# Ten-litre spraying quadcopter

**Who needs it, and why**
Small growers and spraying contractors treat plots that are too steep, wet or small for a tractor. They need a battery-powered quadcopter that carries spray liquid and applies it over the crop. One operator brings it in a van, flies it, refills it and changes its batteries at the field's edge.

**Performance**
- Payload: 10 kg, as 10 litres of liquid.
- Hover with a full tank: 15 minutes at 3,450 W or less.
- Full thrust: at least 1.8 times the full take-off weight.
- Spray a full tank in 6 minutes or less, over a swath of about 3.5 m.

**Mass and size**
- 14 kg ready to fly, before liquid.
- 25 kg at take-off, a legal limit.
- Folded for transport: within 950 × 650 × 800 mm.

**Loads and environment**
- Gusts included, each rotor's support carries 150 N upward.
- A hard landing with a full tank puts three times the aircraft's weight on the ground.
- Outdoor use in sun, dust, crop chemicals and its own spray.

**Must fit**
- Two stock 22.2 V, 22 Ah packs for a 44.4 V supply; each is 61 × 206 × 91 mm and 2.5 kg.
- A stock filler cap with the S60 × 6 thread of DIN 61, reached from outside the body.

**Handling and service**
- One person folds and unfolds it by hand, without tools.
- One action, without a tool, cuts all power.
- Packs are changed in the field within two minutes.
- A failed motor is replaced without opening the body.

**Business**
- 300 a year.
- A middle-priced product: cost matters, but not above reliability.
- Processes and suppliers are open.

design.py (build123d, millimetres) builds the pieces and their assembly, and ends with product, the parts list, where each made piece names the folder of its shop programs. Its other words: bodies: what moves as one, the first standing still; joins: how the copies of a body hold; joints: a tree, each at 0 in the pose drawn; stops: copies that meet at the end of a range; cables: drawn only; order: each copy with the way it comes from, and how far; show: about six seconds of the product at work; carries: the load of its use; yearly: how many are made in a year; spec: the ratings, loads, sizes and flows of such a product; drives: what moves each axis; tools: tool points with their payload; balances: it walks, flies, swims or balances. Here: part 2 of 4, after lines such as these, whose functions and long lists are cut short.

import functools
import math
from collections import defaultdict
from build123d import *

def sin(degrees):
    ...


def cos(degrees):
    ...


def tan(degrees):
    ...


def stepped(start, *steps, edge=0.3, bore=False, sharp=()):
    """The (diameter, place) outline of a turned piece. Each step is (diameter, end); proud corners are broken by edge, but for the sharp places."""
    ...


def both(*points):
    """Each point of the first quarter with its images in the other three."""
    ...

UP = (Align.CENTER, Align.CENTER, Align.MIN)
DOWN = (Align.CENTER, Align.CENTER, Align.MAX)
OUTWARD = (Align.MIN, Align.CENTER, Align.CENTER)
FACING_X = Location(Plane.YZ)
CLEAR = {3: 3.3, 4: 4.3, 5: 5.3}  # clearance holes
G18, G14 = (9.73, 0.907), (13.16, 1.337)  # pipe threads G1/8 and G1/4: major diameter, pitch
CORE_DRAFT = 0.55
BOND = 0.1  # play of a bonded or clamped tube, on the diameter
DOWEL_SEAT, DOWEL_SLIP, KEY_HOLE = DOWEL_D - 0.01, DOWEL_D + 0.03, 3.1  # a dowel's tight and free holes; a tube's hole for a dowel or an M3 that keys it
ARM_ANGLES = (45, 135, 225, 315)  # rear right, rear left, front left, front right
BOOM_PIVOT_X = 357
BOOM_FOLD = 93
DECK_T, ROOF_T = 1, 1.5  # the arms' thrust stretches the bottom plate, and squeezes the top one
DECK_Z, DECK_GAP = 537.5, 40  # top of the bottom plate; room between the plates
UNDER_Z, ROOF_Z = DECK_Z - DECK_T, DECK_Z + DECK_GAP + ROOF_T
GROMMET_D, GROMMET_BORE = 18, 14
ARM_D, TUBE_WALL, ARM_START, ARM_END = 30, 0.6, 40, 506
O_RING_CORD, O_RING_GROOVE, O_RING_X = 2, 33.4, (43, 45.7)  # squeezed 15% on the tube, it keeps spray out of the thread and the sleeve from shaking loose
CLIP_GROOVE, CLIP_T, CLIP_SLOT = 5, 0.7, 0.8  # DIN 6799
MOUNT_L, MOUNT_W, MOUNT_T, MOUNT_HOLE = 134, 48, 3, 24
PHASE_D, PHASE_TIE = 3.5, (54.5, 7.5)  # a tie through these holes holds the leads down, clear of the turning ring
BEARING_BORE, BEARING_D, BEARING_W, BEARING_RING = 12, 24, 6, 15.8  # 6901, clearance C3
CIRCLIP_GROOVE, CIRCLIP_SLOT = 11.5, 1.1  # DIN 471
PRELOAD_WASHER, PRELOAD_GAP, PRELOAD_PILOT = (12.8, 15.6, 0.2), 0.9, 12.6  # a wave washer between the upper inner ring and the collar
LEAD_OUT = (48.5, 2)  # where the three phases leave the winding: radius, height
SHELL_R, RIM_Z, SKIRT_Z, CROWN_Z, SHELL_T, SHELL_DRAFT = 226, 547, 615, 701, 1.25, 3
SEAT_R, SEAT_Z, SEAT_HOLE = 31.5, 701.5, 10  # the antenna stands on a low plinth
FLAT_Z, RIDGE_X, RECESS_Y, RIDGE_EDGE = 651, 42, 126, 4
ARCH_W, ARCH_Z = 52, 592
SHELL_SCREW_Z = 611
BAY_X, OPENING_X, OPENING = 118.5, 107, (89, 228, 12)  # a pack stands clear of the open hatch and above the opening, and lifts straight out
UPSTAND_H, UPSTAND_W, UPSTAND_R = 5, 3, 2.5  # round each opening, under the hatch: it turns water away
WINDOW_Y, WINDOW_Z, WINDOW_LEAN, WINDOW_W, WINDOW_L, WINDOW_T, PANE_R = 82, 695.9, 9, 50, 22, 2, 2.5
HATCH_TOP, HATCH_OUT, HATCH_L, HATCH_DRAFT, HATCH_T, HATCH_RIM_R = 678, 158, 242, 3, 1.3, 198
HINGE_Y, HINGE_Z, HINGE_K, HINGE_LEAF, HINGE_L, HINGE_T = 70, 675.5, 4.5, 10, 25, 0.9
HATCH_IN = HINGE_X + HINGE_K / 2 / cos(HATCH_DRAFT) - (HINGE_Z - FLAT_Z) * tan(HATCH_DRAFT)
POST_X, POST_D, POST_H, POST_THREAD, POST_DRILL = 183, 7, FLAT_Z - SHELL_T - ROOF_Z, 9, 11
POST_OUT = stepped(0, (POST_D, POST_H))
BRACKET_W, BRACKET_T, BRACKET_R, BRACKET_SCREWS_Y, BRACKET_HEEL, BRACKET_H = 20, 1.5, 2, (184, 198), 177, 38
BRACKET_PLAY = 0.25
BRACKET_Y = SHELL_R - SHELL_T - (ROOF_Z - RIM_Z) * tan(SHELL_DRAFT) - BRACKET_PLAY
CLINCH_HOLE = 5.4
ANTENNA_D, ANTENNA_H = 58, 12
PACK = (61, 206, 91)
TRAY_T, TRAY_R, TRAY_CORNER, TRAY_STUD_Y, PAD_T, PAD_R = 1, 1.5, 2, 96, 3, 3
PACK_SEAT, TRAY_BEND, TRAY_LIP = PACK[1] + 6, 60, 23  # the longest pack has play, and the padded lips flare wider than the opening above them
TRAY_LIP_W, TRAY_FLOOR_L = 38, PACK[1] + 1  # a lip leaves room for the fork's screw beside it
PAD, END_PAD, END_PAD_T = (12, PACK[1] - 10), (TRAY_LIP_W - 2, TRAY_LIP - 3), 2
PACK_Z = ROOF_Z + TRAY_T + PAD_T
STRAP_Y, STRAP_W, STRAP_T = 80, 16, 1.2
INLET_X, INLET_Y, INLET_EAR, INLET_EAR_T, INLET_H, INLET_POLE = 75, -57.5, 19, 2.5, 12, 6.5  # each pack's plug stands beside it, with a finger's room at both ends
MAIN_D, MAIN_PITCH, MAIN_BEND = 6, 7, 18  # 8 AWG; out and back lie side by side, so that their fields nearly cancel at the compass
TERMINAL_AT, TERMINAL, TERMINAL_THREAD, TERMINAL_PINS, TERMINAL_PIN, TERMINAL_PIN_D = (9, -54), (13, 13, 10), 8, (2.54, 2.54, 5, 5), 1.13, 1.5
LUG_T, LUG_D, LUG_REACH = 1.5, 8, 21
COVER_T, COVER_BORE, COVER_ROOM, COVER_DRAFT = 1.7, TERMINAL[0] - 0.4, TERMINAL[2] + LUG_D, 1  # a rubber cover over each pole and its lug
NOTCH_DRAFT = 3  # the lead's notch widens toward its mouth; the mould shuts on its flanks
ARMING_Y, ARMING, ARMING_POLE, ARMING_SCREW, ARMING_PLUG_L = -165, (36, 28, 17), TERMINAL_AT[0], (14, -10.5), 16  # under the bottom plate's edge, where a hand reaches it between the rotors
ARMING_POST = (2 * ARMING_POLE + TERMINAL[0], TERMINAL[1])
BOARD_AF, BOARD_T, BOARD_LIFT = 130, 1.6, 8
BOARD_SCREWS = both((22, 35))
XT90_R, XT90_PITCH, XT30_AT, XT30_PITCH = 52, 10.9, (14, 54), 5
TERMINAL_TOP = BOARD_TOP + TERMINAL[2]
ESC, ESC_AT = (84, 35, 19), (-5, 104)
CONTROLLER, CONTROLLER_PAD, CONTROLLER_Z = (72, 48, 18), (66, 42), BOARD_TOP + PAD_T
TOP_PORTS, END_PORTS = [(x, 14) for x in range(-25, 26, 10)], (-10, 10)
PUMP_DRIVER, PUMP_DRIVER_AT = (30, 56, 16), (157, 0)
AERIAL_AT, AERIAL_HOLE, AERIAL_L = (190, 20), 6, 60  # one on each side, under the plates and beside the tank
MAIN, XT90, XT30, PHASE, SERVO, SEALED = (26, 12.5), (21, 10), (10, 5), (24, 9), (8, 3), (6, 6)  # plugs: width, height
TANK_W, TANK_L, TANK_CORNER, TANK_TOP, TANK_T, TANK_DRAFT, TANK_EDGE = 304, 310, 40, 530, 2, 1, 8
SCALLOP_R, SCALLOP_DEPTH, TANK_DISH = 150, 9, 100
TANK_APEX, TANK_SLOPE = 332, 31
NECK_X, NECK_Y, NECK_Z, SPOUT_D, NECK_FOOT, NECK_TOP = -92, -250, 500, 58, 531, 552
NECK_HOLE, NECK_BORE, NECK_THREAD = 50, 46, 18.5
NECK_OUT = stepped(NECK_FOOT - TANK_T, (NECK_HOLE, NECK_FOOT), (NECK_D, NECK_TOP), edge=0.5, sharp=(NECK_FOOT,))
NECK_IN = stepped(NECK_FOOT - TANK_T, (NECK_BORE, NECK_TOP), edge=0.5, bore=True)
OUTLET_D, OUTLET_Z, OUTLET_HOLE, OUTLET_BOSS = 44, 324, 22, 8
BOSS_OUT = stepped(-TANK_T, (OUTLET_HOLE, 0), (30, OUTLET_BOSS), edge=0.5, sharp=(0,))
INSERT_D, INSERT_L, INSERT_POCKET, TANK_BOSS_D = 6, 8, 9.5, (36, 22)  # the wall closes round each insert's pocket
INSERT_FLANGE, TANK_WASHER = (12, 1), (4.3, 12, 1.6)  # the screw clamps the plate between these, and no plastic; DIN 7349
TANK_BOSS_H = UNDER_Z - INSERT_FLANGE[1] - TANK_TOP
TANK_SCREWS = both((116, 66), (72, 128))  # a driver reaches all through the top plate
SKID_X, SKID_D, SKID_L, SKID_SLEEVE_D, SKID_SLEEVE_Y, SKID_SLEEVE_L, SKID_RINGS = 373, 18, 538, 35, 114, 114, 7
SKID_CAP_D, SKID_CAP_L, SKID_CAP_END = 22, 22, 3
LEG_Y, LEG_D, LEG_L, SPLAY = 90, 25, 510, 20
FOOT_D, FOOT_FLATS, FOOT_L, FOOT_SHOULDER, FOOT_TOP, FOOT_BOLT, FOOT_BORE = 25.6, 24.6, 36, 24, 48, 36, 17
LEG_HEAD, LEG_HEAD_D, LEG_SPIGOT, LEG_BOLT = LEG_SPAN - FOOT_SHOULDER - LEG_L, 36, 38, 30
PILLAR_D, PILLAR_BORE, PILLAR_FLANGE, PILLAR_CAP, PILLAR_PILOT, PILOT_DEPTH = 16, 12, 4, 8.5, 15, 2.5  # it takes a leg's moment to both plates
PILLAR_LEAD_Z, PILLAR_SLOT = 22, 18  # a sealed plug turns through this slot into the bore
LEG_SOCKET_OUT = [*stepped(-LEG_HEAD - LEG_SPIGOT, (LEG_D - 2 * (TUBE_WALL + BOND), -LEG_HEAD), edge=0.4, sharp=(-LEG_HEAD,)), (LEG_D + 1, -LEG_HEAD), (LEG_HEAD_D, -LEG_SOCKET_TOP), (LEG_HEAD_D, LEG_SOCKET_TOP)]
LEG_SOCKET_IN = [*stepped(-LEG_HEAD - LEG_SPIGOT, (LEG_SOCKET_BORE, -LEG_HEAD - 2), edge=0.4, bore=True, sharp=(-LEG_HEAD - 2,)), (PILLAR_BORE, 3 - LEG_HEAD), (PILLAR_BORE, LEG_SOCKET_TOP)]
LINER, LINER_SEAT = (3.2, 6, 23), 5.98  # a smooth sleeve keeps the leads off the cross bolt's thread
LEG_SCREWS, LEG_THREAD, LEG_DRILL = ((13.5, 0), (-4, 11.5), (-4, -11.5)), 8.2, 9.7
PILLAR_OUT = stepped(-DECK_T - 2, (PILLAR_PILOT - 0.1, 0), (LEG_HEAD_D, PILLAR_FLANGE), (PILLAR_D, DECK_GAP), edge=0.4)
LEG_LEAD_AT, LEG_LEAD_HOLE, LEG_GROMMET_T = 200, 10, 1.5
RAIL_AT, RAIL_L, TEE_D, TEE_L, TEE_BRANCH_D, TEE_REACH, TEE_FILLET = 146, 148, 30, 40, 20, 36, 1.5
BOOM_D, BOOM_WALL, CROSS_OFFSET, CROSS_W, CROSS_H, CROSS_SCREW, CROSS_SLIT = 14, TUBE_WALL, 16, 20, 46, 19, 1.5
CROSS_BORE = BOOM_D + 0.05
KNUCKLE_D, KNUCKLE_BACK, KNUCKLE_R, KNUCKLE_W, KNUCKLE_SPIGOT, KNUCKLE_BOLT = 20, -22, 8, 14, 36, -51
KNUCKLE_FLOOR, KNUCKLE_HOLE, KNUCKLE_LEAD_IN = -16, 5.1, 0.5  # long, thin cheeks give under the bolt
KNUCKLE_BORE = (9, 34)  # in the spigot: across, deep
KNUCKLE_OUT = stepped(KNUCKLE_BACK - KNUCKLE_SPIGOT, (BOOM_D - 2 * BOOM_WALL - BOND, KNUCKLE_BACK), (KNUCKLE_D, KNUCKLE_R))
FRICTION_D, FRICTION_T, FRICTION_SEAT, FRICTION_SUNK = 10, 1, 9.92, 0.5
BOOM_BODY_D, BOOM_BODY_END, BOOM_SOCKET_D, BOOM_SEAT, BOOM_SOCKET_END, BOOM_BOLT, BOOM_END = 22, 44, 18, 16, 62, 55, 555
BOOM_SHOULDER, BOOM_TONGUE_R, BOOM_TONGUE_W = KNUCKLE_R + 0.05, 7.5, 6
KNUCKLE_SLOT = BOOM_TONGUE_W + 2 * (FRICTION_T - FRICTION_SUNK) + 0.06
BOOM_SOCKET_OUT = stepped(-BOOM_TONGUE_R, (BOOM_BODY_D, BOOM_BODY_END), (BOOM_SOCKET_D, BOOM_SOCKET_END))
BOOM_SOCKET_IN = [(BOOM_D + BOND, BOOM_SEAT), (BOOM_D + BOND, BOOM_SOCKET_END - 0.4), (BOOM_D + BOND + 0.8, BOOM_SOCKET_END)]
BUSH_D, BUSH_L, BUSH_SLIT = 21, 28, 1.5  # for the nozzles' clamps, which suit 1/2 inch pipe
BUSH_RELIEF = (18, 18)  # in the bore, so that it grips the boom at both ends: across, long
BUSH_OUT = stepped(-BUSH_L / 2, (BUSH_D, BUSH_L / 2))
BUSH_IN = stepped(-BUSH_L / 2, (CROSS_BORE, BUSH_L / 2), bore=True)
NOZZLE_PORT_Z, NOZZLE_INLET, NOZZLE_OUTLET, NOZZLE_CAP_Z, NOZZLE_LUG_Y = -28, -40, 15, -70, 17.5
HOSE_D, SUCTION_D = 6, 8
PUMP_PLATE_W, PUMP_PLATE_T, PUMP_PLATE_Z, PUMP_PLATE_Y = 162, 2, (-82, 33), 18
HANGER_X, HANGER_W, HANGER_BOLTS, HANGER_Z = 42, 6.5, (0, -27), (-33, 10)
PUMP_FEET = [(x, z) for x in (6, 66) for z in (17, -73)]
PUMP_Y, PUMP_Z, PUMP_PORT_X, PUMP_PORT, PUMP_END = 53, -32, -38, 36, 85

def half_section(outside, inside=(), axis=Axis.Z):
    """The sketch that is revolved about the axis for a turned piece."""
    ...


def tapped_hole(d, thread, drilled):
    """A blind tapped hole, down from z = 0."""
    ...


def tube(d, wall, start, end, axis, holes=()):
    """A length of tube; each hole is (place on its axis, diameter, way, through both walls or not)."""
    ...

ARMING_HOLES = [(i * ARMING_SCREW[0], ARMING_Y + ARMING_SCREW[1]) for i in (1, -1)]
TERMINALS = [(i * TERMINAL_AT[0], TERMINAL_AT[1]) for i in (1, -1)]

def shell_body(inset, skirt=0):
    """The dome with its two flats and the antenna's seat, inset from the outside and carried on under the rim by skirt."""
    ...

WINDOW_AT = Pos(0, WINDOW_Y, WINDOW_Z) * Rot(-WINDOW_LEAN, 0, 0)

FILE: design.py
SHELL_SCREW_AT = [Rot(0, 0, a) * Pos(0, SHELL_R - (SHELL_SCREW_Z - RIM_Z) * tan(SHELL_DRAFT), SHELL_SCREW_Z) * Rot(SHELL_DRAFT - 90, 0, 0) for a in (0, 180)]


def make_shell():
    with BuildPart() as shell:
        add(shell_body(0))
        add(shell_body(SHELL_T, 5), mode=Mode.SUBTRACT)
        for angle in ARM_ANGLES:
            with BuildSketch(Plane(Rot(0, 0, angle) * FACING_X).offset(SHELL_R - 20)):
                with Locations((0, ARCH_Z - ARCH_W)):
                    SlotOverall(2 * ARCH_W, ARCH_W, rotation=90)
            extrude(amount=30, mode=Mode.SUBTRACT)
        with BuildSketch(Plane.XY.offset(FLAT_Z - 5)):
            with Locations(*both((OPENING_X, 0))):
                RectangleRounded(*OPENING)
            with Locations(*both((POST_X, 0))):
                Circle(CLEAR[4] / 2)
        extrude(amount=UPSTAND_H + 6, mode=Mode.SUBTRACT)
        with Locations((0, 0, SEAT_Z)):
            Hole(SEAT_HOLE / 2, 5)
        with BuildSketch(Plane(WINDOW_AT)):
            RectangleRounded(WINDOW_W + BOND, WINDOW_L + BOND, PANE_R)
        extrude(amount=6, both=True, mode=Mode.SUBTRACT)
        with Locations(*SHELL_SCREW_AT):
            Hole(CLEAR[4] / 2, 5)
    return shell.part


def hatch_body(inset, skirt=0):
    with BuildPart() as body:
        with BuildSketch(Plane.XY.offset(FLAT_Z - skirt)):
            grow = 2 * (skirt * tan(HATCH_DRAFT) - inset)
            with Locations(((HATCH_IN + HATCH_OUT) / 2, 0)):
                RectangleRounded(HATCH_OUT - HATCH_IN + grow, HATCH_L + grow, 6 + grow / 2)
        extrude(amount=HATCH_TOP - inset - FLAT_Z + skirt, taper=HATCH_DRAFT)
        fillet(body.edges().group_by(Axis.Z)[-1], 3 - inset)
    return body.part


def make_hatch():
    with BuildPart() as hatch:
        add(hatch_body(0))
        with BuildSketch(Plane.XY.offset(FLAT_Z)):  # the lip that lies on the shell's flat
            Circle(HATCH_RIM_R)
            with Locations((HATCH_OUT - 6, 0)):
                Rectangle(60, HATCH_L - 0.8, align=(Align.MIN, Align.CENTER), mode=Mode.INTERSECT)
        extrude(amount=HATCH_T)
        add(hatch_body(HATCH_T, 2), mode=Mode.SUBTRACT)
        with Locations((POST_X, 0, FLAT_Z)):
            Hole(CLEAR[3] / 2, 5)
    return hatch.part


def make_window():
    with BuildPart() as window:
        with BuildSketch():
            RectangleRounded(WINDOW_W, WINDOW_L, PANE_R)
        extrude(amount=-WINDOW_T)
    return window.part


def make_shell_post():
    with BuildPart() as post:
        revolve(half_section(POST_OUT), Axis.Z)
        with Locations((0, 0, POST_H), Rot(180, 0, 0)):
            add(tapped_hole(3, POST_THREAD, POST_DRILL), mode=Mode.SUBTRACT)
    return post.part


CLINCH_RISE = (SHELL_SCREW_Z - ROOF_Z) / cos(SHELL_DRAFT) - (SHELL_T + BRACKET_PLAY) * sin(SHELL_DRAFT)
CLINCH_AT = Pos(0, BRACKET_Y, 0) * Rot(SHELL_DRAFT, 0, 0) * Pos(0, -BRACKET_T, CLINCH_RISE) * Rot(90, 0, 0)


def make_shell_bracket():
    lean = Vector(-sin(SHELL_DRAFT), cos(SHELL_DRAFT))
    top = Vector(BRACKET_Y, 0) + lean * BRACKET_H
    with BuildPart() as bracket:
        with BuildSketch(Plane.YZ) as side:
            inner = (BRACKET_Y - BRACKET_T * tan(45 + SHELL_DRAFT / 2), BRACKET_T)
            Polygon((BRACKET_HEEL, 0), (BRACKET_Y, 0), top, top + lean.rotate(Axis.Z, 90) * BRACKET_T, inner, (BRACKET_HEEL, BRACKET_T), align=None)
            fillet(side.vertices().sort_by_distance(inner)[0], BRACKET_R)
            fillet(side.vertices().sort_by_distance((BRACKET_Y, 0))[0], BRACKET_R + BRACKET_T)
        extrude(amount=BRACKET_W / 2, both=True)
        with Locations(*[(0, y) for y in BRACKET_SCREWS_Y]):
            Hole(CLEAR[3] / 2, 5)
        with Locations(CLINCH_AT):
            Hole(CLINCH_HOLE / 2, 5)
    return bracket.part


TRAY_L = PACK_SEAT + 2 * (END_PAD_T / sin(TRAY_BEND) - PAD_T / tan(TRAY_BEND) + TRAY_T * tan(TRAY_BEND / 2))  # between the bends' outer corners
TRAY_WINDOWS = (both((0, 45)), (PACK[0] - 2 * PAD[0] - 6, 80))


def make_battery_tray():
    lean, outer, inner = Vector(cos(TRAY_BEND), sin(TRAY_BEND)), Vector(TRAY_L / 2, 0), Vector(TRAY_L / 2 - TRAY_T * tan(TRAY_BEND / 2), TRAY_T)
    tip = outer + lean * TRAY_LIP
    with BuildPart() as tray:
        with BuildSketch(Plane.YZ.offset(-PACK[0] / 2)) as side:
            Polygon((0, 0), outer, tip, tip + lean.rotate(Axis.Z, 90) * TRAY_T, inner, (0, TRAY_T), align=None)
            fillet(side.vertices().sort_by_distance(inner)[0], TRAY_R)
            fillet(side.vertices().sort_by_distance(outer)[0], TRAY_R + TRAY_T)
            mirror(about=Plane.YZ)
        extrude(amount=TRAY_LIP_W)
        Box(PACK[0], TRAY_FLOOR_L, TRAY_T, align=UP)
        fillet(tray.edges().filter_by(lambda e: abs(e.length - TRAY_T) < 0.01), TRAY_CORNER)
        with BuildSketch():
            with Locations(*TRAY_WINDOWS[0]):
                RectangleRounded(*TRAY_WINDOWS[1], 8)
            with Locations(*both((0, TRAY_STUD_Y))):  # clinched studs, whose heads lie flush under the pack
                Circle(3 / 2)
        extrude(amount=TRAY_T, mode=Mode.SUBTRACT)
    return tray.part


def foam_pad(size, thickness):
    with BuildPart() as pad:
        with BuildSketch():
            RectangleRounded(*size, PAD_R)
        extrude(amount=thickness)
    return pad.part


def make_battery_pad():
    return foam_pad(PAD, PAD_T)


def make_end_pad():
    return foam_pad(END_PAD, END_PAD_T)


def cover_room():
    """Open below, a cover grips a terminal's block and hoods the lug, whose barrel points along x."""
    rise, reach = TERMINAL[2] + LUG_D / 2, LUG_REACH + 2 * COVER_T
    mouth = MAIN_D / 2 / cos(NOTCH_DRAFT) + rise * tan(NOTCH_DRAFT)
    flank = Vector(MAIN_D / 2 * cos(NOTCH_DRAFT), rise + MAIN_D / 2 * sin(NOTCH_DRAFT))
    with BuildPart() as room:
        Box(COVER_BORE, COVER_BORE, COVER_ROOM, align=UP)
        Box(LUG_REACH, LUG_D, COVER_ROOM, align=(Align.MIN, Align.CENTER, Align.MIN))
        with BuildSketch(Plane.YZ):  # the lead leaves by this notch
            with BuildLine():
                Polyline(flank, (mouth, 0), (-mouth, 0), (-flank.X, flank.Y))
                ThreePointArc((-flank.X, flank.Y), (0, rise + MAIN_D / 2), flank)
            make_face()
        extrude(amount=reach)
        split(bisect_by=Plane(Pos(reach, 0, 0) * Rot(0, 90 - NOTCH_DRAFT, 0)), keep=Keep.BOTTOM)
    return room.part


def make_terminal_cover():
    with BuildPart() as cover:
        with BuildSketch() as outline:
            Rectangle(COVER_BORE + 2 * COVER_T, COVER_BORE + 2 * COVER_T)
            Rectangle(LUG_REACH + COVER_T, LUG_D + 2 * COVER_T, align=(Align.MIN, Align.CENTER))
            fillet(outline.vertices(), 1)
        extrude(amount=COVER_ROOM + COVER_T, taper=COVER_DRAFT)
        add(cover_room(), mode=Mode.SUBTRACT)
    return cover.part


def make_controller_pad():
    return foam_pad(CONTROLLER_PAD, PAD_T)


def make_distribution_board():
    with BuildPart() as board:
        with BuildSketch():
            RegularPolygon(BOARD_AF / 2, 8, major_radius=False, rotation=22.5)
            with Locations(*BOARD_SCREWS):
                Circle(3.2 / 2, mode=Mode.SUBTRACT)
            with Locations(*TERMINALS):
                with GridLocations(*TERMINAL_PINS):
                    Circle(TERMINAL_PIN_D / 2, mode=Mode.SUBTRACT)
            with Locations(*[Rot(0, 0, a) * Pos(XT90_R, i * XT90_PITCH / 2) for a in ARM_ANGLES for i in (1, -1)]):
                Circle(3.8 / 2, mode=Mode.SUBTRACT)
            with Locations(*[(i * XT30_AT[0] + j * XT30_PITCH / 2, XT30_AT[1]) for i in (1, -1) for j in (1, -1)]):
                Circle(1.8 / 2, mode=Mode.SUBTRACT)
        extrude(amount=BOARD_T)
    return board.part


# ---------------------------------------------------------------- tank

def tank_plan(inset, z):
    inset += abs(z - NECK_Z) * tan(TANK_DRAFT)
    with BuildSketch(Plane.XY.offset(z)) as plan:
        RectangleRounded(TANK_W - 2 * inset, TANK_L - 2 * inset, TANK_CORNER - inset)
        with Locations(*both((0, TANK_L / 2 + SCALLOP_R - SCALLOP_DEPTH))):
            Circle(SCALLOP_R + inset, mode=Mode.SUBTRACT)
        fillet([v for v in plan.vertices() if abs(v.X) < 80], 30 - inset)
    return plan.sketch


def insert_room(inset):
    """An insert's pocket, or the wall that closes round it; z = 0 is the foot of its boss."""
    with BuildPart() as room:
        with Locations((0, 0, TANK_BOSS_H)):
            Cylinder(INSERT_D / 2 + inset, INSERT_POCKET, align=DOWN)
        fillet(room.edges().group_by(Axis.Z)[0], 1 + inset)
    return room.part


@functools.cache
def tank_body(inset):
    """The tank's outside, or its room if inset by the wall; both necks are closed."""
    with BuildPart() as body:
        loft([tank_plan(inset, z) for z in (TANK_APEX + 50, NECK_Z, TANK_TOP - inset)], ruled=True)
        fillet(body.edges().group_by(Axis.Z)[-1], TANK_EDGE - inset)
        with BuildSketch(Plane.XZ):
            apex = TANK_APEX + inset / cos(TANK_SLOPE)
            Polygon((0, apex), (300, apex + 300 * tan(TANK_SLOPE)), (300, TANK_TOP + 10), (0, TANK_TOP + 10), align=None)
        floor = revolve(axis=Axis.Z, mode=Mode.PRIVATE)
        with Locations((0, 0, TANK_APEX - 10)):
            Cylinder(125, 90, align=UP)
        add(floor, mode=Mode.INTERSECT)
        cone = body.faces().filter_by(GeomType.CONE).sort_by(SortBy.AREA)[-1]
        fillet([e for e in cone.edges() if e.bounding_box().min.Z > TANK_APEX + 50], TANK_EDGE - inset)
        with Locations((0, 0, TANK_TOP + 1)):  # a dish stiffens the top
            Cone(TANK_DISH - 14 + inset / 4, TANK_DISH + 2 + inset * 2.2, 9 + inset, align=DOWN, mode=Mode.SUBTRACT)
        with Locations(*[(x, y, TANK_TOP - inset) for x, y in TANK_SCREWS]):
            Cone(*[d / 2 - 0.3 * inset for d in TANK_BOSS_D], TANK_BOSS_H, align=UP)
            add(insert_room(inset), mode=Mode.SUBTRACT)
        with Locations((NECK_X, NECK_Y, NECK_Z)):
            Cylinder(SPOUT_D / 2 - 2 - inset, 120, rotation=(-90, 0, 90), align=UP)
            fillet(body.edges(Select.NEW), 1.5 + inset)
            Sphere(SPOUT_D / 2 + 0.5 - inset, rotation=(0, 0, 90))
            Cylinder(SPOUT_D / 2 - inset, NECK_FOOT - inset - NECK_Z, align=UP)
        with Locations((0, 0, OUTLET_Z + inset)):
            Cylinder(OUTLET_D / 2 - inset, 50, align=UP)
        fillet(body.edges().group_by(Axis.Z)[0], 6 - inset)
    return body.part


def make_tank():
    with BuildPart() as tank:
        add(tank_body(0))
        add(tank_body(TANK_T), mode=Mode.SUBTRACT)
        with Locations((NECK_X, NECK_Y, NECK_FOOT)):
            Hole(NECK_HOLE / 2, 5)
        with Locations((0, 0, OUTLET_Z)):
            Hole(OUTLET_HOLE / 2, 5)
    return tank.part


def make_filler_neck():
    with BuildPart() as neck:
        revolve(half_section(NECK_OUT, NECK_IN), Axis.Z)
    return neck.part


def make_outlet_boss():
    with BuildPart() as boss:
        revolve(half_section(BOSS_OUT), Axis.Z)
        Hole(G14[0] / 2)
    return boss.part


# ---------------------------------------------------------------- landing gear

ACROSS = (1, 0, 0)
LEG_TUBE_HOLES = [(z, CLEAR[3], ACROSS, True) for z in (FOOT_BOLT, RAIL_AT, FOOT_SHOULDER + LEG_L - LEG_BOLT)] + [(LEG_LEAD_AT, LEG_LEAD_HOLE, (-1, 0, 0), False)]
SKID_HOLES = [(y, CLEAR[3], ACROSS, True) for y in (LEG_Y, -LEG_Y)]
LEG_FACE = Rot(0, SPLAY, 0)  # the face of a leg socket that lies under the plate


def make_leg_socket():
    with BuildPart() as socket:
        revolve(half_section(LEG_SOCKET_OUT, LEG_SOCKET_IN), Axis.Z)
        split(bisect_by=Plane(LEG_FACE), keep=Keep.BOTTOM)
        with Locations(*[LEG_FACE * Pos(x, y) for x, y in LEG_SCREWS]):
            add(tapped_hole(4, LEG_THREAD, LEG_DRILL), mode=Mode.SUBTRACT)
        with Locations(LEG_FACE):
            Hole(PILLAR_PILOT / 2, PILOT_DEPTH)
        with Locations((0, 0, -LEG_HEAD - LEG_BOLT)):
            Cylinder(LINER_SEAT / 2, LEG_D, rotation=(0, 90, 0), mode=Mode.SUBTRACT)
    return socket.part


def lead_opening(length, grow=0):
    """A round hole or upright slot in the wall of a leg or pillar that faces -x."""
    with BuildPart() as opening:
        with BuildSketch(Plane.YZ):
            if length > LEG_LEAD_HOLE:
                SlotOverall(length + 2 * grow, LEG_LEAD_HOLE + 2 * grow, rotation=90)
            else:
                Circle(LEG_LEAD_HOLE / 2 + grow)
        extrude(amount=-LEG_D)
    return opening.part


def make_leg_pillar():
    with BuildPart() as pillar:
        revolve(half_section(PILLAR_OUT), Axis.Z)
        Hole(PILLAR_BORE / 2, DECK_GAP - PILLAR_CAP)
        Hole(5 / 2)
        with Locations(*LEG_SCREWS):
            Hole(CLEAR[4] / 2)
        with Locations((0, 0, PILLAR_LEAD_Z)):  # leads go down a leg from here
            add(lead_opening(PILLAR_SLOT), mode=Mode.SUBTRACT)
    return pillar.part


def make_leg_tube():
    return tube(LEG_D, TUBE_WALL, FOOT_SHOULDER, FOOT_SHOULDER + LEG_L, Axis.Z, LEG_TUBE_HOLES)


def make_skid_tube():
    return tube(SKID_D, TUBE_WALL, -SKID_L / 2, SKID_L / 2, Axis.Y, SKID_HOLES)


def make_rail_tube():
    return tube(BOOM_D, BOOM_WALL, -RAIL_L / 2, RAIL_L / 2, Axis.Y)


def core_pin(d, length, at):
    """The room of a mould's core, d across at its tip, which lies at the place given; it draws out along z there."""
    with BuildPart() as pin:
        with Locations(at):
            Cone(d / 2, d / 2 + length * tan(CORE_DRAFT), length, align=UP)
    return pin.part


def foot_tee_cores():
    """The skid's bore from both ends, and the hollow of the post."""
    bore = [core_pin(SKID_D + BOND, FOOT_L / 2, Rot(turn, 0, 0)) for turn in (-90, 90)]
    return [*bore, core_pin(FOOT_BORE, FOOT_TOP, Location()) - bore]


def make_foot_tee():
    with BuildPart() as tee:
        Cylinder(FOOT_D / 2, FOOT_L, rotation=(90, 0, 0))
        Cylinder(LEG_D / 2, FOOT_SHOULDER, align=UP)
        Cylinder(LEG_D / 2 - TUBE_WALL - BOND, FOOT_TOP, align=UP)
        chamfer(tee.edges().group_by(Axis.Z)[-1], 0.6)
        add(foot_tee_cores(), mode=Mode.SUBTRACT)
        with Locations(*[Rot(0, turn, 0) * Pos(0, 0, FOOT_FLATS / 2) for turn in (90, -90)]):  # seats for the bolt and its nut
            Cone(3.6, 5.6, 2, align=UP, mode=Mode.SUBTRACT)
        with Locations((0, 0, 0), (0, 0, FOOT_BOLT)):
            Cylinder(CLEAR[3] / 2, 2 * FOOT_D, rotation=(0, 90, 0), mode=Mode.SUBTRACT)
    return tee.part


def rail_tee_cores():
    """The leg's bore from both ends, and the rail's seat."""
    floor = LEG_Y - RAIL_L / 2
    return [*[core_pin(LEG_D + BOND, TEE_L / 2, Rot(turn, 0, 0)) for turn in (0, 180)], core_pin(BOOM_D + BOND, TEE_REACH - floor, Pos(0, floor, 0) * Rot(-90, 0, 0))]


def make_rail_tee():
    with BuildPart() as tee:
        Cylinder(TEE_D / 2, TEE_L)
        Cylinder(TEE_BRANCH_D / 2, TEE_REACH, rotation=(-90, 0, 0), align=UP)
        fillet(tee.edges(Select.NEW), TEE_FILLET)
        add(rail_tee_cores(), mode=Mode.SUBTRACT)
        Cylinder(CLEAR[3] / 2, 2 * TEE_D, rotation=(0, 90, 0), mode=Mode.SUBTRACT)
    return tee.part


SLEEVE_BORE, SKID_CAP_BORE = SKID_D - 1.5, SKID_D - 0.6  # foam and rubber grip the skid


def make_skid_sleeve():
    with BuildPart() as sleeve:
        with BuildSketch(Plane.XZ) as section:
            with Locations((SLEEVE_BORE / 2, 0)):
                Rectangle((SKID_SLEEVE_D - SLEEVE_BORE) / 2, SKID_SLEEVE_L, align=(Align.MIN, Align.MIN))
            fillet(section.vertices().group_by(Axis.X)[-1], 3)
            with Locations(*[(SKID_SLEEVE_D / 2 + 0.4, SKID_SLEEVE_L * (k + 1) / (SKID_RINGS + 1)) for k in range(SKID_RINGS)]):
                Circle(1.8, mode=Mode.SUBTRACT)
        revolve(axis=Axis.Z)
    return sleeve.part


def make_skid_cap():
    with BuildPart() as cap:
        with Locations((0, 0, SKID_CAP_END - SKID_CAP_L)):
            Cone(SKID_CAP_D / 2 + 0.2, SKID_CAP_D / 2 - 0.2, SKID_CAP_L, align=UP)
        fillet(cap.edges().group_by(Axis.Z)[-1], 2)
        Cylinder(SKID_CAP_BORE / 2, SKID_CAP_L, align=DOWN, mode=Mode.SUBTRACT)
    return cap.part


# ---------------------------------------------------------------- boom

CENTRE_HOLES = [(i * x, d, (0, 1, 0), True) for x, d in ((HANGER_X, CLEAR[3]), (BOOM_PIVOT_X + KNUCKLE_BOLT, KEY_HOLE)) for i in (1, -1)]
OUTER_HOLES = [(BOOM_BOLT, CLEAR[3], (0, 0, 1), True)]
CROSS_ENDS = (Location(), Rot(0, 0, 90) * Rot(180, 0, 0))  # the boom's end of a cross clamp, and the rail's


def make_centre_boom():
    return tube(BOOM_D, BOOM_WALL, -BOOM_PIVOT_X - KNUCKLE_BACK, BOOM_PIVOT_X + KNUCKLE_BACK, Axis.X, CENTRE_HOLES)


def make_outer_boom():
    return tube(BOOM_D, BOOM_WALL, BOOM_SEAT, BOOM_END, Axis.X, OUTER_HOLES)


def make_cross_clamp():
    with BuildPart() as clamp:
        Box(CROSS_W, CROSS_W, CROSS_H)
        with Locations(*CROSS_ENDS):
            with Locations((0, 0, CROSS_OFFSET / 2)):
                Cylinder(CROSS_BORE / 2, CROSS_W, rotation=(0, 90, 0), mode=Mode.SUBTRACT)
                Box(CROSS_W, CROSS_SLIT, CROSS_H, align=UP, mode=Mode.SUBTRACT)
            with Locations((0, 0, CROSS_SCREW)):
                Cylinder(3 / 2, CROSS_W, rotation=(90, 0, 0), mode=Mode.SUBTRACT)
                Cylinder(CLEAR[3] / 2, CROSS_W, rotation=(-90, 0, 0), align=UP, mode=Mode.SUBTRACT)
    return clamp.part

def knuckle_corner():
    """What is cut away for a rule joint: the end face stops the boom level, the sloping top stops it raised."""
    top, back = Vector(cos(BOOM_FOLD), sin(BOOM_FOLD)) * KNUCKLE_R, Vector(-sin(BOOM_FOLD), cos(BOOM_FOLD))
    with BuildSketch(Plane.XZ) as corner:
        with BuildLine():
            CenterArc((0, 0), KNUCKLE_R, 0, BOOM_FOLD)
            FilletPolyline(top, top + back * 14, top + back * 14 + Vector(0, 10), radius=3.5)
            Polyline(top + back * 14 + Vector(0, 10), (20, 17), (20, 0), (KNUCKLE_R, 0))
        make_face()
    return corner.sketch


def make_boom_knuckle():
    with BuildPart() as knuckle:
        revolve(half_section(KNUCKLE_OUT, axis=Axis.X), Axis.X)
        with Locations(Location((KNUCKLE_BACK - KNUCKLE_SPIGOT, 0, 0), (0, -90, 0))):
            Hole(KNUCKLE_BORE[0] / 2, KNUCKLE_BORE[1])
        with Locations((KNUCKLE_FLOOR, 0, 0)):
            Box(30, KNUCKLE_SLOT, 30, align=OUTWARD, mode=Mode.SUBTRACT)
            with Locations((0, KNUCKLE_W / 2 + 2, 0), (0, -KNUCKLE_W / 2 - 2, 0)):
                Box(30, 4, 30, align=OUTWARD, mode=Mode.SUBTRACT)
        extrude(knuckle_corner(), KNUCKLE_D, both=True, mode=Mode.SUBTRACT)
        with Locations(*[Location((KNUCKLE_R, y, 0), (0, 0, 45)) for _, y in both((0, KNUCKLE_SLOT / 2))]):
            Box(KNUCKLE_LEAD_IN / sin(45), KNUCKLE_LEAD_IN / sin(45), 30, mode=Mode.SUBTRACT)
        for x, d in ((0, KNUCKLE_HOLE), (KNUCKLE_BOLT, KEY_HOLE)):
            with Locations((x, 0, 0)):
                Cylinder(d / 2, KNUCKLE_D, rotation=(90, 0, 0), mode=Mode.SUBTRACT)
    return knuckle.part


def tongue_waste():
    with BuildSketch(Plane.XZ) as waste:
        Polygon((-20, -15), (5, -15), (5, -11.5), (0, -BOOM_TONGUE_R), (0, BOOM_TONGUE_R), (5, 11.5), (5, 15), (-20, 15), align=None)
        Circle(BOOM_TONGUE_R, mode=Mode.SUBTRACT)
    return waste.sketch


def make_boom_socket():
    with BuildPart() as socket:
        revolve(half_section(BOOM_SOCKET_OUT, BOOM_SOCKET_IN, Axis.X), Axis.X)
        with Locations(*[(BOOM_SHOULDER - 10, y, 0) for y in (BOOM_TONGUE_W / 2 + 5, -BOOM_TONGUE_W / 2 - 5)]):
            Box(20, 10, 30, mode=Mode.SUBTRACT)
        extrude(tongue_waste(), BOOM_TONGUE_W, both=True, mode=Mode.SUBTRACT)
        with Locations(*[Rot(turn, 0, 0) * Pos(0, 0, BOOM_TONGUE_W / 2) for turn in (90, -90)]):  # the friction washers sit tight in these
            CounterBoreHole(KNUCKLE_HOLE / 2, FRICTION_SEAT / 2, FRICTION_SUNK)
        with Locations((BOOM_BOLT, 0, 0)):
            Hole(CLEAR[3] / 2)
    return socket.part


def make_nozzle_bush():
    with BuildPart() as bush:
        revolve(half_section(BUSH_OUT, BUSH_IN, Axis.X), Axis.X)
        Cylinder(BUSH_RELIEF[0] / 2, BUSH_RELIEF[1], rotation=(0, 90, 0), mode=Mode.SUBTRACT)
        with Locations((0, BUSH_D / 2, 0)):  # the nozzle's clamp squeezes it onto the boom
            Box(BUSH_L, BUSH_D / 2, BUSH_SLIT, mode=Mode.SUBTRACT)
    return bush.part


def make_pump_plate():
    low, high = PUMP_PLATE_Z
    with BuildSketch() as vent:
        RegularPolygon(14, 3)
        fillet(vent.vertices(), 2.5)
    with BuildPart() as plate:
        with BuildSketch():
            with Locations((0, (low + high) / 2)):
                RectangleRounded(PUMP_PLATE_W, high - low, 10)
            with Locations(*[Location((i * x, z), i * turn) for i in (1, -1) for x, z, turn in ((26, 17, -8), (29, -56, -35), (54, -45, 35))]):
                SlotOverall(26, 7, mode=Mode.SUBTRACT)
            with Locations(*[Location((i * x, z), 90 + i * turn) for i in (1, -1) for x, z, turn in ((15, -31, 25), (65, -21, -30))]):
                add(vent.sketch, mode=Mode.SUBTRACT)
            with Locations(*PUMP_FEET):
                Circle(CLEAR[4] / 2, mode=Mode.SUBTRACT)
            with Locations(*[(i * HANGER_X, z) for i in (1, -1) for z in HANGER_BOLTS]):
                Circle(CLEAR[3] / 2, mode=Mode.SUBTRACT)
        extrude(amount=PUMP_PLATE_T)
    return plate.part


def make_pump_hanger():
    with BuildPart() as hanger:
        with BuildSketch(Plane.YZ):
            with Locations((0, HANGER_Z[0])):
                Rectangle(PUMP_PLATE_Y, HANGER_Z[1] - HANGER_Z[0], align=(Align.MIN, Align.MIN))
            Circle(BOOM_D / 2, mode=Mode.SUBTRACT)
        extrude(amount=HANGER_W / 2, both=True)
        with Locations(*[(0, 0, z) for z in HANGER_BOLTS]):
            Cylinder(CLEAR[3] / 2, 2 * PUMP_PLATE_Y, rotation=(90, 0, 0), mode=Mode.SUBTRACT)
    return hanger.part


# ---------------------------------------------------------------- bought: fasteners and bearings

HEADS = {"ISO4762": {3: (5.5, 3, 2.5), 5: (8.5, 5, 4)}, "ISO7380": {3: (5.7, 1.65, 2), 4: (7.6, 2.2, 2.5), 5: (9.5, 2.75, 3)}}  # across, high, key
NUTS = {3: (5.5, 2.4, 4), 4: (7, 3.2, 5), 5: (8, 4.7, 6.2)}  # ISO 10511: across flats, hexagon, over all


def make_screw(standard, d, length):
    across, high, key = HEADS[standard][d]
    with BuildPart() as screw:
        with BuildSketch(Plane.XZ):
            with BuildLine():
                rim = (across / 2, high * (0.15 if standard == "ISO7380" else 0.9))
                crown = (across * (0.22 if standard == "ISO7380" else 0.45), high)
                Polyline(crown, (0, high), (0, -length), (0.38 * d, -length), (d / 2, 0.12 * d - length), (d / 2, 0), (across / 2, 0), rim)
                RadiusArc(crown, rim, across * 0.62)
            make_face()
        revolve(axis=Axis.Z)
        with BuildSketch(Plane.XY.offset(high)):
            RegularPolygon(key / 2, 6, major_radius=False)
        extrude(amount=-0.6 * high, mode=Mode.SUBTRACT)
    return screw.part


def make_lock_nut(d):
    flats, hexagon, high = NUTS[d]
    with BuildPart() as nut:
        with BuildSketch():
            RegularPolygon(flats / 2, 6, major_radius=False)
        extrude(amount=hexagon)
        Cylinder(0.47 * flats, high, align=UP)
        Hole(d / 2)
    return nut.part


def make_ring(bore, outside, thickness):
    """Washers and spacers."""
    with BuildPart() as ring:
        Cylinder(outside / 2, thickness, align=UP)
        Hole(bore / 2)
    return ring.part


def make_bearing_ring(bore, outside):
    with BuildPart() as ring:  # the balls, cage and seals are drawn with the outer ring
        revolve(half_section(stepped(0, (outside, BEARING_W)), stepped(0, (bore, BEARING_W), bore=True)), Axis.Z)
    return ring.part


def make_standoff(length, depth):
    with BuildPart() as standoff:
        with BuildSketch():
            RegularPolygon(5.5 / 2, 6, major_radius=False, rotation=30)
        extrude(amount=length)
        with Locations((0, 0, 0), (0, 0, length)):
            Cylinder(3 / 2, 2 * depth, mode=Mode.SUBTRACT)
    return standoff.part


def make_disc_spring(bore, outside, thickness, height):
    """Unloaded; what it presses on lies as far within it as it is set down."""
    with BuildPart() as spring:
        with BuildSketch(Plane.XZ):
            Polygon((outside / 2, 0), (outside / 2, thickness), (bore / 2, height), (bore / 2, height - thickness), align=None)
        revolve(axis=Axis.Z)
    return spring.part


def make_wave_washer(bore, outside, thickness):
    """Three waves, whose crests lie 0.15 within each of its seats."""
    wave = (PRELOAD_GAP - thickness) / 2 + 0.15
    rims = [Edge.make_spline([(d / 2 * cos(turn), d / 2 * sin(turn), wave * (1 + cos(3 * turn)) - 0.15) for turn in range(0, 360, 10)], periodic=True) for d in (bore, outside)]
    with BuildPart() as washer:
        extrude(Face.make_surface_from_curves(*rims), amount=thickness, dir=(0, 0, 1))
    return washer.part


def make_o_ring():
    with BuildPart() as ring:
        Torus((ARM_D + O_RING_CORD) / 2, O_RING_CORD / 2)
    return ring.part


def make_e_clip():
    with BuildPart() as clip:
        with BuildSketch():
            Circle(5.5)
            Circle(CLIP_GROOVE / 2, mode=Mode.SUBTRACT)
            Polygon((0, -2.05), (2, -2.05), (6, -3), (6, 3), (2, 2.05), (0, 2.05), align=None, mode=Mode.SUBTRACT)
        extrude(amount=CLIP_T)
    return clip.part


def make_circlip():
    with BuildPart() as clip:
        with BuildSketch():
            with Locations((0, 0.35)):
                Circle(CIRCLIP_GROOVE / 2 + 1.45)
            with Locations((0, -6.5)):
                Rectangle(10, 4)
            Circle(CIRCLIP_GROOVE / 2, mode=Mode.SUBTRACT)
            Rectangle(3.3, 12, align=(Align.CENTER, Align.MAX), mode=Mode.SUBTRACT)
            with Locations((3.35, -6.7), (-3.35, -6.7)):
                Circle(0.85, mode=Mode.SUBTRACT)
        extrude(amount=1)
    return clip.part


def make_clinch_nut():
    with BuildPart() as nut:
        Cylinder(7.9 / 2, 2, align=UP)
        Cylinder(CLINCH_HOLE / 2, 0.9, align=DOWN)
        Hole(4 / 2)
    return nut.part


def make_clinch_stud():
    with BuildPart() as stud:
        Cylinder(3 / 2, 8, align=UP)
        chamfer(stud.edges().group_by(Axis.Z)[-1], 0.36)
    return stud.part


def make_tank_insert():
    with BuildPart() as insert:  # without the knurls that the wall flows into
        Cylinder(INSERT_FLANGE[0] / 2, INSERT_FLANGE[1], align=DOWN)
        Cylinder(INSERT_D / 2, INSERT_FLANGE[1] + INSERT_L, align=DOWN)
        Hole(4 / 2)
    return insert.part


def make_hinge_leaf(moving):
    """One leaf of a torque hinge; the pin runs along y and the leaf hangs down, its back toward +x."""
    knuckle = HINGE_L / 3
    with BuildPart() as leaf:
        with Locations((HINGE_K / 2 - HINGE_T / 2, 0, -HINGE_K / 2 - 0.2)):
            Box(HINGE_T, HINGE_L, HINGE_LEAF - HINGE_K / 2 - 0.2, align=DOWN)
        for y in (0,) if moving else (knuckle, -knuckle):
            with Locations((0, y, 0)):
                Cylinder(HINGE_K / 2, knuckle - 0.15 * moving, rotation=(90, 0, 0))
            with Locations((HINGE_K / 2 - HINGE_T / 2, y, 0)):
                Box(HINGE_T, knuckle - 0.15 * moving, HINGE_K, align=DOWN)
        Cylinder(0.85 + 0.03 * moving, HINGE_L, rotation=(90, 0, 0), mode=Mode.SUBTRACT if moving else Mode.ADD)
    return leaf.part


def make_grommet():
    bore, groove, rim, flange = GROMMET_BORE, GROMMET_D, GROMMET_D + 5, 2
    with BuildPart() as grommet:
        with Locations((0, 0, flange / 2), (0, 0, -ROOF_T - flange / 2)):
            Cylinder(rim / 2, flange)
        fillet(grommet.edges(), 0.4 * flange)
        Cylinder(groove / 2, ROOF_T, align=DOWN)
        Hole(bore / 2)
        fillet(grommet.edges().filter_by(GeomType.CIRCLE).filter_by(lambda e: abs(e.radius - bore / 2) < 0.01), 0.2 * flange)
    return grommet.part


def make_tube_grommet(d, wall, length):
    """Curved to its tube, with a flange outside and a barb inside. It is slit, and goes round the leads after their plugs have passed the opening."""
    with BuildPart() as grommet:
        for start, thick, lip in ((LEG_GROMMET_T, LEG_GROMMET_T, 2), (0, wall + 0.1, 0), (-wall - 0.1, 1.2, 0.5)):
            add(tube(d + 2 * start, thick, -length, length, Axis.Z) & lead_opening(length, lip))
        add(lead_opening(length, -LEG_GROMMET_T), mode=Mode.SUBTRACT)
    return grommet.part


def make_phase_tie():
    """Drawn round three leads and through the motor plate, whose top is z = 0."""
    width, height = 2 * PHASE_TIE[1] - 1, MOUNT_T + LEAD_OUT[1] + PHASE_D / 2
    with BuildPart() as tie:
        with BuildSketch(Plane.YZ):
            with Locations((0, height / 2 - MOUNT_T)):
                RectangleRounded(width + 2, height + 2, 1.5)
                RectangleRounded(width, height, 0.5, mode=Mode.SUBTRACT)
        extrude(amount=1.25, both=True)
        with Locations((0, PHASE_TIE[1] - 2, -MOUNT_T - 0.5)):
            Box(4.5, 4.5, 3.6, align=DOWN)
    return tie.part


def make_pin(d, length):
    with BuildPart() as pin:
        revolve(half_section(stepped(0, (d, length))), Axis.Z)
    return pin.part


def make_cable_tie():
    """Drawn round the boom and a hose that lies toward -z."""
    with BuildPart() as tie:
        with BuildSketch(Plane.YZ):
            for grow, mode in ((1, Mode.ADD), (0, Mode.SUBTRACT)):
                big, small, apart = BOOM_D / 2 + grow, HOSE_D / 2 + 0.6 + grow, (BOOM_D + HOSE_D) / 2 + 0.2
                lean = math.degrees(math.asin((big - small) / apart))
                a, b = Vector(big * cos(lean), -big * sin(lean)), Vector(small * cos(lean), -apart - small * sin(lean))
                with BuildLine():
                    ThreePointArc(a, (0, big), (-a.X, a.Y))
                    Line((-a.X, a.Y), (-b.X, b.Y))
                    ThreePointArc((-b.X, b.Y), (0, -apart - small), b)
                    Line(b, a)
                make_face(mode=mode)
        extrude(amount=1.25, both=True)
        with Locations((0, 0, BOOM_D / 2 + 0.5)):
            Box(4.5, 4.5, 4, align=UP)
    return tie.part


def make_battery_strap():
    width, low, high = PACK[0], ROOF_Z - ROOF_T, PACK_Z + PACK[2]
    with BuildPart() as strap:
        with BuildSketch(Plane.XZ):
            RectangleRounded(width + 2 * STRAP_T, high - low + 2 * STRAP_T, STRAP_T)
            Rectangle(width, high - low, mode=Mode.SUBTRACT)
        extrude(amount=STRAP_W / 2, both=True)
        with Locations((-width / 2 - STRAP_T - 1.5, 0, (high - low) / 2 - 12)):  # buckle
            Box(3, STRAP_W + 6, 14)
    return strap.part


# ---------------------------------------------------------------- bought: the antenna

def keyed(size, play=0):
    """The outline of a plug, with two corners cut off so that it goes in one way only."""
    with BuildSketch() as outline:
        Rectangle(size[0] - play, size[1] - play)
        chamfer(outline.vertices().group_by(Axis.X)[-1], (size[1] - play) / 4)
    return outline.sketch


PLUG_NOSE = 6
SOCKET_L = {XT90: 24, XT30: 9}
PLUG_L = {MAIN: 38, XT90: 18, XT30: 12, PHASE: 16, SERVO: 8, SEALED: 14}


def make_plug(size):
    """Its shoulder lies on z = 0 and its nose points down."""
    with BuildPart() as plug:
        extrude(keyed(size), PLUG_L[size])
        extrude(keyed(size, 1.56), -PLUG_NOSE)
    return plug.part


def make_main_plug(length):
    """Ribs at both ends give finger and thumb a hold."""
    with BuildPart() as plug:
        extrude(keyed(MAIN), length)
        extrude(keyed(MAIN, 1.56), -PLUG_NOSE)
        with Locations(*[(0, 0, length - 1 - 4 * k) for k in range(4)]):
            Box(MAIN[0] + 3, MAIN[1] / 2 - 1, 2)
    return plug.part


def make_board_socket(size):
    with BuildPart() as socket:
        extrude(keyed(size), -SOCKET_L[size])
        extrude(keyed(size, 1.6), -PLUG_NOSE, mode=Mode.SUBTRACT)
    return socket.part


def cased(size, ports=(), fins=0):
    """A potted or cased unit that stands on z = 0; each port is (place, plug)."""
    with BuildPart() as unit:
        with BuildSketch():
            RectangleRounded(*size[:2], 2.5)
        extrude(amount=size[2])
        chamfer(unit.edges().group_by(Axis.Z)[-1], 0.8)
        if fins:
            with Locations((0, 0, size[2])):
                with GridLocations(0, (size[1] - 4) / fins, 1, fins):
                    Box(size[0], 2.2, 3.5, align=DOWN, mode=Mode.SUBTRACT)
        for at, plug in ports:
            extrude(at * keyed(plug, 1.6), -PLUG_NOSE, mode=Mode.SUBTRACT)
    return unit.part


PHASE_PORT = Pos(ESC[0] / 2, 0, 8) * FACING_X
CONTROLLER_PORTS = [Pos(x, y, CONTROLLER[2]) * Rot(0, 0, 90) for x, y in TOP_PORTS] + [Rot(0, 0, a) * Pos(CONTROLLER[0] / 2, y, 13) * FACING_X for a in (0, 180) for y in END_PORTS]
INLET_PORT, ARMING_PORT = Pos(0, 0, INLET_H), Pos(0, -ARMING[1] / 2, -ARMING[2] / 2) * Rot(90, 0, 0)
ARMING_TOP = TERMINAL_TOP - UNDER_Z
DRIVER_PORT = Pos(0, -PUMP_DRIVER[1] / 2, 8) * Rot(90, 0, 0)


def make_motor_controller():
    return cased(ESC, [(PHASE_PORT, PHASE)], fins=7)


def make_flight_controller():
    return cased(CONTROLLER, [(at, SERVO) for at in CONTROLLER_PORTS])


def make_battery():
    with BuildPart() as pack:
        Box(*PACK, align=UP)
        fillet(pack.edges().filter_by(Axis.Y), 3)
    return pack.part


def make_battery_inlet():
    with BuildPart() as inlet:
        Box(MAIN[0] + 2, MAIN[1] + 2, 2 * INLET_H)
        with BuildSketch():
            SlotOverall(2 * INLET_EAR + 9, 9)
            with Locations(*both((INLET_EAR, 0))):
                Circle(CLEAR[3] / 2, mode=Mode.SUBTRACT)
        extrude(amount=INLET_EAR_T)
        extrude(INLET_PORT * keyed(MAIN, 1.6), -PLUG_NOSE, mode=Mode.SUBTRACT)
    return inlet.part


def make_arming_socket():
    """It hangs under z = 0; its two terminals stand up through the plate, on one insulating post."""
    with BuildPart() as socket:
        with BuildSketch():
            RectangleRounded(*ARMING[:2], 2)
        extrude(amount=-ARMING[2])
        Box(*ARMING_POST, ARMING_TOP - TERMINAL[2], align=UP)
        with Locations(*[(x, 0, ARMING_TOP) for x, _ in both((ARMING_POLE, 0))]):
            Box(*TERMINAL, align=DOWN)
            Hole(5 / 2, TERMINAL_THREAD)
        with Locations(*[(x, y - ARMING_Y) for x, y in ARMING_HOLES]):
            Hole(3 / 2, 6)
        extrude(ARMING_PORT * keyed(MAIN, 1.6), -PLUG_NOSE, mode=Mode.SUBTRACT)
    return socket.part


def make_power_terminal():
    with BuildPart() as terminal:
        Box(*TERMINAL, align=UP)
        with GridLocations(*TERMINAL_PINS):  # the pins' corners bite into the holes' plating
            Box(TERMINAL_PIN, TERMINAL_PIN, BOARD_T + 1.5, align=DOWN)
        with Locations((0, 0, TERMINAL[2])):
            Hole(5 / 2, TERMINAL_THREAD)
    return terminal.part


def make_cable_lug():
    """Its barrel points along x."""
    with BuildPart() as lug:
        with BuildSketch():
            Circle(5)
            Rectangle(12, LUG_D - 2, align=(Align.MIN, Align.CENTER))
            Circle(CLEAR[5] / 2, mode=Mode.SUBTRACT)
        extrude(amount=LUG_T)
        with BuildSketch(Plane.YZ.offset(LUG_REACH)):
            with Locations((0, LUG_D / 2)):
                Circle(LUG_D / 2)
        extrude(amount=-11)
    return lug.part


def make_aerial():
    """A whip that hangs under z = 0, snapped into the plate."""
    with BuildPart() as aerial:
        revolve(half_section([(4, -AERIAL_L), (5, 1 - AERIAL_L), (6, -10), (10, -4), (10, 0), (AERIAL_HOLE, 0), (AERIAL_HOLE, DECK_T + 0.1), (AERIAL_HOLE + 0.8, DECK_T + 0.1), (AERIAL_HOLE - 1, 5)]), Axis.Z)
    return aerial.part


def make_antenna():
    with BuildPart() as puck:
        Cylinder(ANTENNA_D / 2, ANTENNA_H, align=UP)
        fillet(puck.edges().group_by(Axis.Z)[-1], 4)
        with BuildSketch(Plane.XY.offset(3)) as pointer:
            with Locations((0, ANTENNA_D / 2 - 1)):
                RegularPolygon(10, 3, rotation=90)
            fillet(pointer.vertices(), 2)
        extrude(amount=6)
        Cylinder(20, ANTENNA_H + 0.8, align=UP)
        with Locations((0, 17, ANTENNA_H + 0.8)):  # its lamp's eye
            Hole(1, 0.6)
    return puck.part


# ---------------------------------------------------------------- bought: pump, nozzles and fittings

STUD_L, STUD_HEXAGON = {G18: 6, G14: 7}, {G18: (13, 5), G14: (16, 5.5)}  # by thread: its length; across flats, high
FITTING = (11.8, 16.5)  # straight: body, height
SLANT = (13.8, 11, 14)  # 45 degrees: body, knee, reach
SLANT_MOUTH = Pos(0, 0, SLANT[1]) * Rot(0, 45, 0) * Pos(0, 0, SLANT[2])
ELBOW = {HOSE_D: (12.8, 9, 18.5), SUCTION_D: (15, 10, 21)}  # by hose: body, the hose's axis over the hexagon, reach
COLLAR_L = 2.5


def fitting_stud(thread):
    """Its hexagon seats on z = 0, on a seal of its own."""
    flats, high = STUD_HEXAGON[thread]
    with BuildPart() as stud:
        with BuildSketch():
            RegularPolygon(flats / 2, 6, major_radius=False)
        extrude(amount=high)
        Cylinder(thread[0] / 2, STUD_L[thread], align=DOWN)
    return stud.part


def make_fitting(thread, hose):
    across, high = FITTING
    with BuildPart() as fitting:
        add(fitting_stud(thread))
        Cylinder(across / 2, high, align=UP)
        Hole(hose / 2 - 0.8)
    return fitting.part


def make_slant_fitting():
    """A push-in elbow of 45 degrees."""
    across, rise, reach = SLANT
    with BuildPart() as fitting:
        add(fitting_stud(G14))
        Cylinder(SUCTION_D / 2 + 1.5, rise, align=UP)
        for radius, mode in ((across / 2, Mode.ADD), (SUCTION_D / 2 - 0.8, Mode.SUBTRACT)):
            with Locations(SLANT_MOUTH):
                Cylinder(radius, reach + 0.6 * radius, align=DOWN, mode=mode)
        with Locations((0, 0, rise)):
            Cylinder(SUCTION_D / 2 - 1, 30, align=DOWN, mode=Mode.SUBTRACT)
    return fitting.part


def make_collar(hose):
    with BuildPart() as collar:
        revolve(half_section(stepped(0, (hose + 3, 1), (hose + 6, COLLAR_L)), [(hose, 0), (hose, COLLAR_L)]), Axis.Z)
    return collar.part


def make_elbow(thread, hose, ways=(1,)):
    """A push-in elbow, or with two ways a tee; the hose goes in along x."""
    across, rise, reach = ELBOW[hose]
    rise += STUD_HEXAGON[thread][1]
    with BuildPart() as elbow:
        add(fitting_stud(thread))
        Cylinder(hose / 2 + 1.5, rise, align=UP)
        start = -reach if -1 in ways else -hose / 2 - 2.5
        with BuildSketch(Plane.YZ.offset(start)):
            with Locations((0, rise)):
                Circle(across / 2)
        extrude(amount=reach - start)
        with Locations((0, 0, rise)):
            Cylinder(hose / 2 - 1, 30, align=DOWN, mode=Mode.SUBTRACT)
            with Locations(*[Pos(-way * (hose / 2 - 0.8), 0, 0) * Rot(0, way * 90, 0) for way in ways]):
                Cylinder(hose / 2 - 0.8, 30, align=UP, mode=Mode.SUBTRACT)
    return elbow.part


COCK_AXIS = Pos(0, 0, STUD_HEXAGON[G14][1] + ELBOW[SUCTION_D][1]) * Rot(-90, 0, 0)
COCK_D, COCK_W = 11, 18  # its plug, and its barrel along the plug


def make_outlet_cock():
    """An elbow with a barrel across its knee."""
    with BuildPart() as cock:
        with Locations(COCK_AXIS):
            Cylinder(COCK_D / 2 + 2.5, COCK_W)
        add(make_elbow(G14, SUCTION_D))
        with Locations(COCK_AXIS):
            with Locations((0, 0, 2 - COCK_W / 2)):
                Cylinder(COCK_D / 2 + 0.03, COCK_W, align=UP, mode=Mode.SUBTRACT)
            with Locations(Rot(0, 90, 0), Rot(-90, 0, 0)):
                Cylinder(SUCTION_D / 2 - 1, COCK_D, align=UP, mode=Mode.SUBTRACT)
    return cock.part


def make_cock_handle():
    """With the plug, whose bore turns the corner."""
    with BuildPart() as handle:
        with Locations((0, 0, 2.1 - COCK_W / 2)):
            Cylinder(COCK_D / 2, COCK_W + 1, align=UP)
        with BuildSketch(Plane.XY.offset(COCK_W / 2 + 0.5)):
            SlotOverall(24, 5)
        extrude(amount=10)
        with Locations(Rot(0, 90, 0) * Pos(0, 0, -2.5), Rot(-90, 0, 0)):
            Cylinder(2.7, COCK_D, align=UP, mode=Mode.SUBTRACT)
    return handle.part


def make_port_plug():
    with BuildPart() as plug:
        revolve(half_section(stepped(-STUD_L[G18], (G18[0], 0), (13, 5))), Axis.Z)
        with BuildSketch(Plane.XY.offset(5)):
            RegularPolygon(2.5, 6, major_radius=False)
        extrude(amount=-3, mode=Mode.SUBTRACT)
    return plug.part


NOZZLE_PORTS = (Pos(NOZZLE_INLET, 0, NOZZLE_PORT_Z) * Rot(0, -90, 0), Pos(NOZZLE_OUTLET, 0, NOZZLE_PORT_Z) * Rot(0, 90, 0))
NOZZLE_NECK = G14[0]


def make_nozzle_body():
    with BuildPart() as body:
        Cylinder(15.5, 22, rotation=(0, 90, 0))
        with BuildSketch(Plane.XY.offset(-6)):  # the clamp's lugs
            RectangleRounded(16, 2 * NOZZLE_LUG_Y + 9, 2)
        extrude(amount=12)
        with Locations((0, -NOZZLE_LUG_Y, 0)):  # its hinge
            Cylinder(4.8, 20, rotation=(0, 90, 0))
        Box(10, 12, 18.5, align=UP)  # and the rib over its back
        Cylinder(7.5, -NOZZLE_CAP_Z, align=DOWN)
        with Locations((0, 0, -15)):  # the mould's seam runs down a rib on each side
            Box(2, 16.6, -NOZZLE_CAP_Z - 15, align=DOWN)
        Cylinder(NOZZLE_NECK / 2, 12 - NOZZLE_CAP_Z, align=DOWN)
        with Locations(NOZZLE_PORTS[0]):
            Cylinder(6.5, NOZZLE_OUTLET - NOZZLE_INLET, align=DOWN)
        with Locations(Location((0, 0, -39), (0, -122, 0))):  # the anti-drip valve
            Cylinder(7, 28, align=UP)
            with Locations((0, 0, 13)):
                Cone(7, 13, 14, align=UP)
            with Locations((0, 0, 27)):
                Cylinder(14.5, 17, align=UP)
                with PolarLocations(14.5, 6, start_angle=30):
                    Box(3, 3, 15, align=UP)
            with Locations((0, 0, 44)):
                Cone(14.5, 10, 4, align=UP)
        Cylinder(BUSH_D / 2, 22, rotation=(0, 90, 0), mode=Mode.SUBTRACT)
        with Locations((0, NOZZLE_LUG_Y, 0)):
            Box(22, NOZZLE_LUG_Y, 1.5, mode=Mode.SUBTRACT)
            Cylinder(3 / 2, 12, mode=Mode.SUBTRACT)
            Cylinder(CLEAR[3] / 2, 12, align=UP, mode=Mode.SUBTRACT)
        with Locations(*NOZZLE_PORTS):
            Hole(G18[0] / 2, STUD_L[G18] + 2)
            Hole(2.5, 40)
        with Locations((0, 0, NOZZLE_PORT_Z)):
            Cylinder(2.2, 80, align=DOWN, mode=Mode.SUBTRACT)
    return body.part


def make_nozzle_cap():
    with BuildPart() as cap:
        revolve(half_section([(15, -25), (19, -23), (21, -15), (26, -13), (26, -1), (24, 0)], [(1.2, -25), (1.2, -21), (5, -19), (5, -12), (NOZZLE_NECK, -12), (NOZZLE_NECK, 0)]), Axis.Z)
        with BuildSketch(Plane.XY.offset(-11.5)):
            with PolarLocations(12.4, 4, start_angle=45):
                Circle(2)
        extrude(amount=10)
        with Locations(*[(0, y, -11) for _, y in both((0, 11.5))]):  # wings, to turn it by
            Box(2.5, 10, 14, align=DOWN)
    return cap.part


PUMP_AXIS = Pos(0, PUMP_Y, PUMP_Z) * Rot(0, 90, 0)
PUMP_PORTS = (Pos(PUMP_PORT_X, PUMP_Y, PUMP_Z + PUMP_PORT), Pos(PUMP_PORT_X, PUMP_Y, PUMP_Z - PUMP_PORT) * Rot(180, 0, 0))
PUMP_SOCKET, METER_SOCKET = Pos(PUMP_END, PUMP_Y, PUMP_Z - 17) * FACING_X, Pos(15, 0, 9) * FACING_X


def make_pump():
    back = PUMP_PLATE_Y + PUMP_PLATE_T
    with BuildPart() as pump:
        with Locations(PUMP_AXIS):
            with Locations((0, 0, -4)):
                Cylinder(25, PUMP_END + 4, align=UP)
        with BuildSketch(Plane(PUMP_AXIS).offset(-56)):
            RectangleRounded(54, 52, 12)
        extrude(amount=54)
        with Locations(PUMP_AXIS * Pos(0, 0, -56)):
            Cone(17, 20, 16, align=DOWN)
            Cylinder(5, 19, align=DOWN)  # the screw that sets its bypass valve
        with Locations(*PUMP_PORTS):
            Cylinder(9.5, 12, align=DOWN)
        for x in sorted({x for x, _ in PUMP_FEET}):
            with Locations((x, back, sum(z for _, z in PUMP_FEET) / len(PUMP_FEET))):
                Box(11, 3, 102, align=(Align.CENTER, Align.MIN, Align.CENTER))
            with Locations((x, back, PUMP_Z)):
                Box(11, 14, 30, align=(Align.CENTER, Align.MIN, Align.CENTER))
        with Locations(*[Location((x, back, z), (90, 0, 0)) for x, z in PUMP_FEET]):
            Hole(CLEAR[4] / 2, 4)
        for d, start, end in ((27, -24.2, -13.8), (6.1, -14, 78.2), (28, 9.8, 62.2)):  # room for the rotor, which runs in the two ends
            with Locations(PUMP_AXIS * Pos(0, 0, start)):
                Cylinder(d / 2, end - start, align=UP, mode=Mode.SUBTRACT)
        with Locations((-19, PUMP_Y, PUMP_Z)):  # weep hole
            Cylinder(1, 30, align=DOWN, mode=Mode.SUBTRACT)
        with Locations(*PUMP_PORTS):
            Hole(G14[0] / 2, STUD_L[G14] + 2)
            Hole(3, PUMP_PORT)
        with Locations(PUMP_AXIS * Pos(0, 0, PUMP_PORT_X)):
            Cylinder(18, 8, mode=Mode.SUBTRACT)
        extrude(PUMP_SOCKET * keyed(SEALED, 1.6), -PLUG_NOSE, mode=Mode.SUBTRACT)
    return pump.part


def make_pump_rotor():
    with BuildPart() as rotor:
        revolve(half_section(stepped(-24, (6, 10), (27, 62), (6, 78))), Axis.Z)
        with Locations((2, 0, -24)):  # the eccentric that rocks the diaphragm
            Cylinder(11, 10, align=UP)
    return rotor.part


def make_inline(length, across):
    """A filter or flow meter with G1/4 ports, male below and female above."""
    tip, floor = -STUD_L[G14], length - STUD_L[G14] - 2
    with BuildPart() as unit:
        revolve(half_section(stepped(tip, (G14[0], 0), (across, length - 6), (19, length), edge=0.5), [(6.5, tip), (6.5, floor), (G14[0], floor), (G14[0], length)]), Axis.Z)
    return unit.part
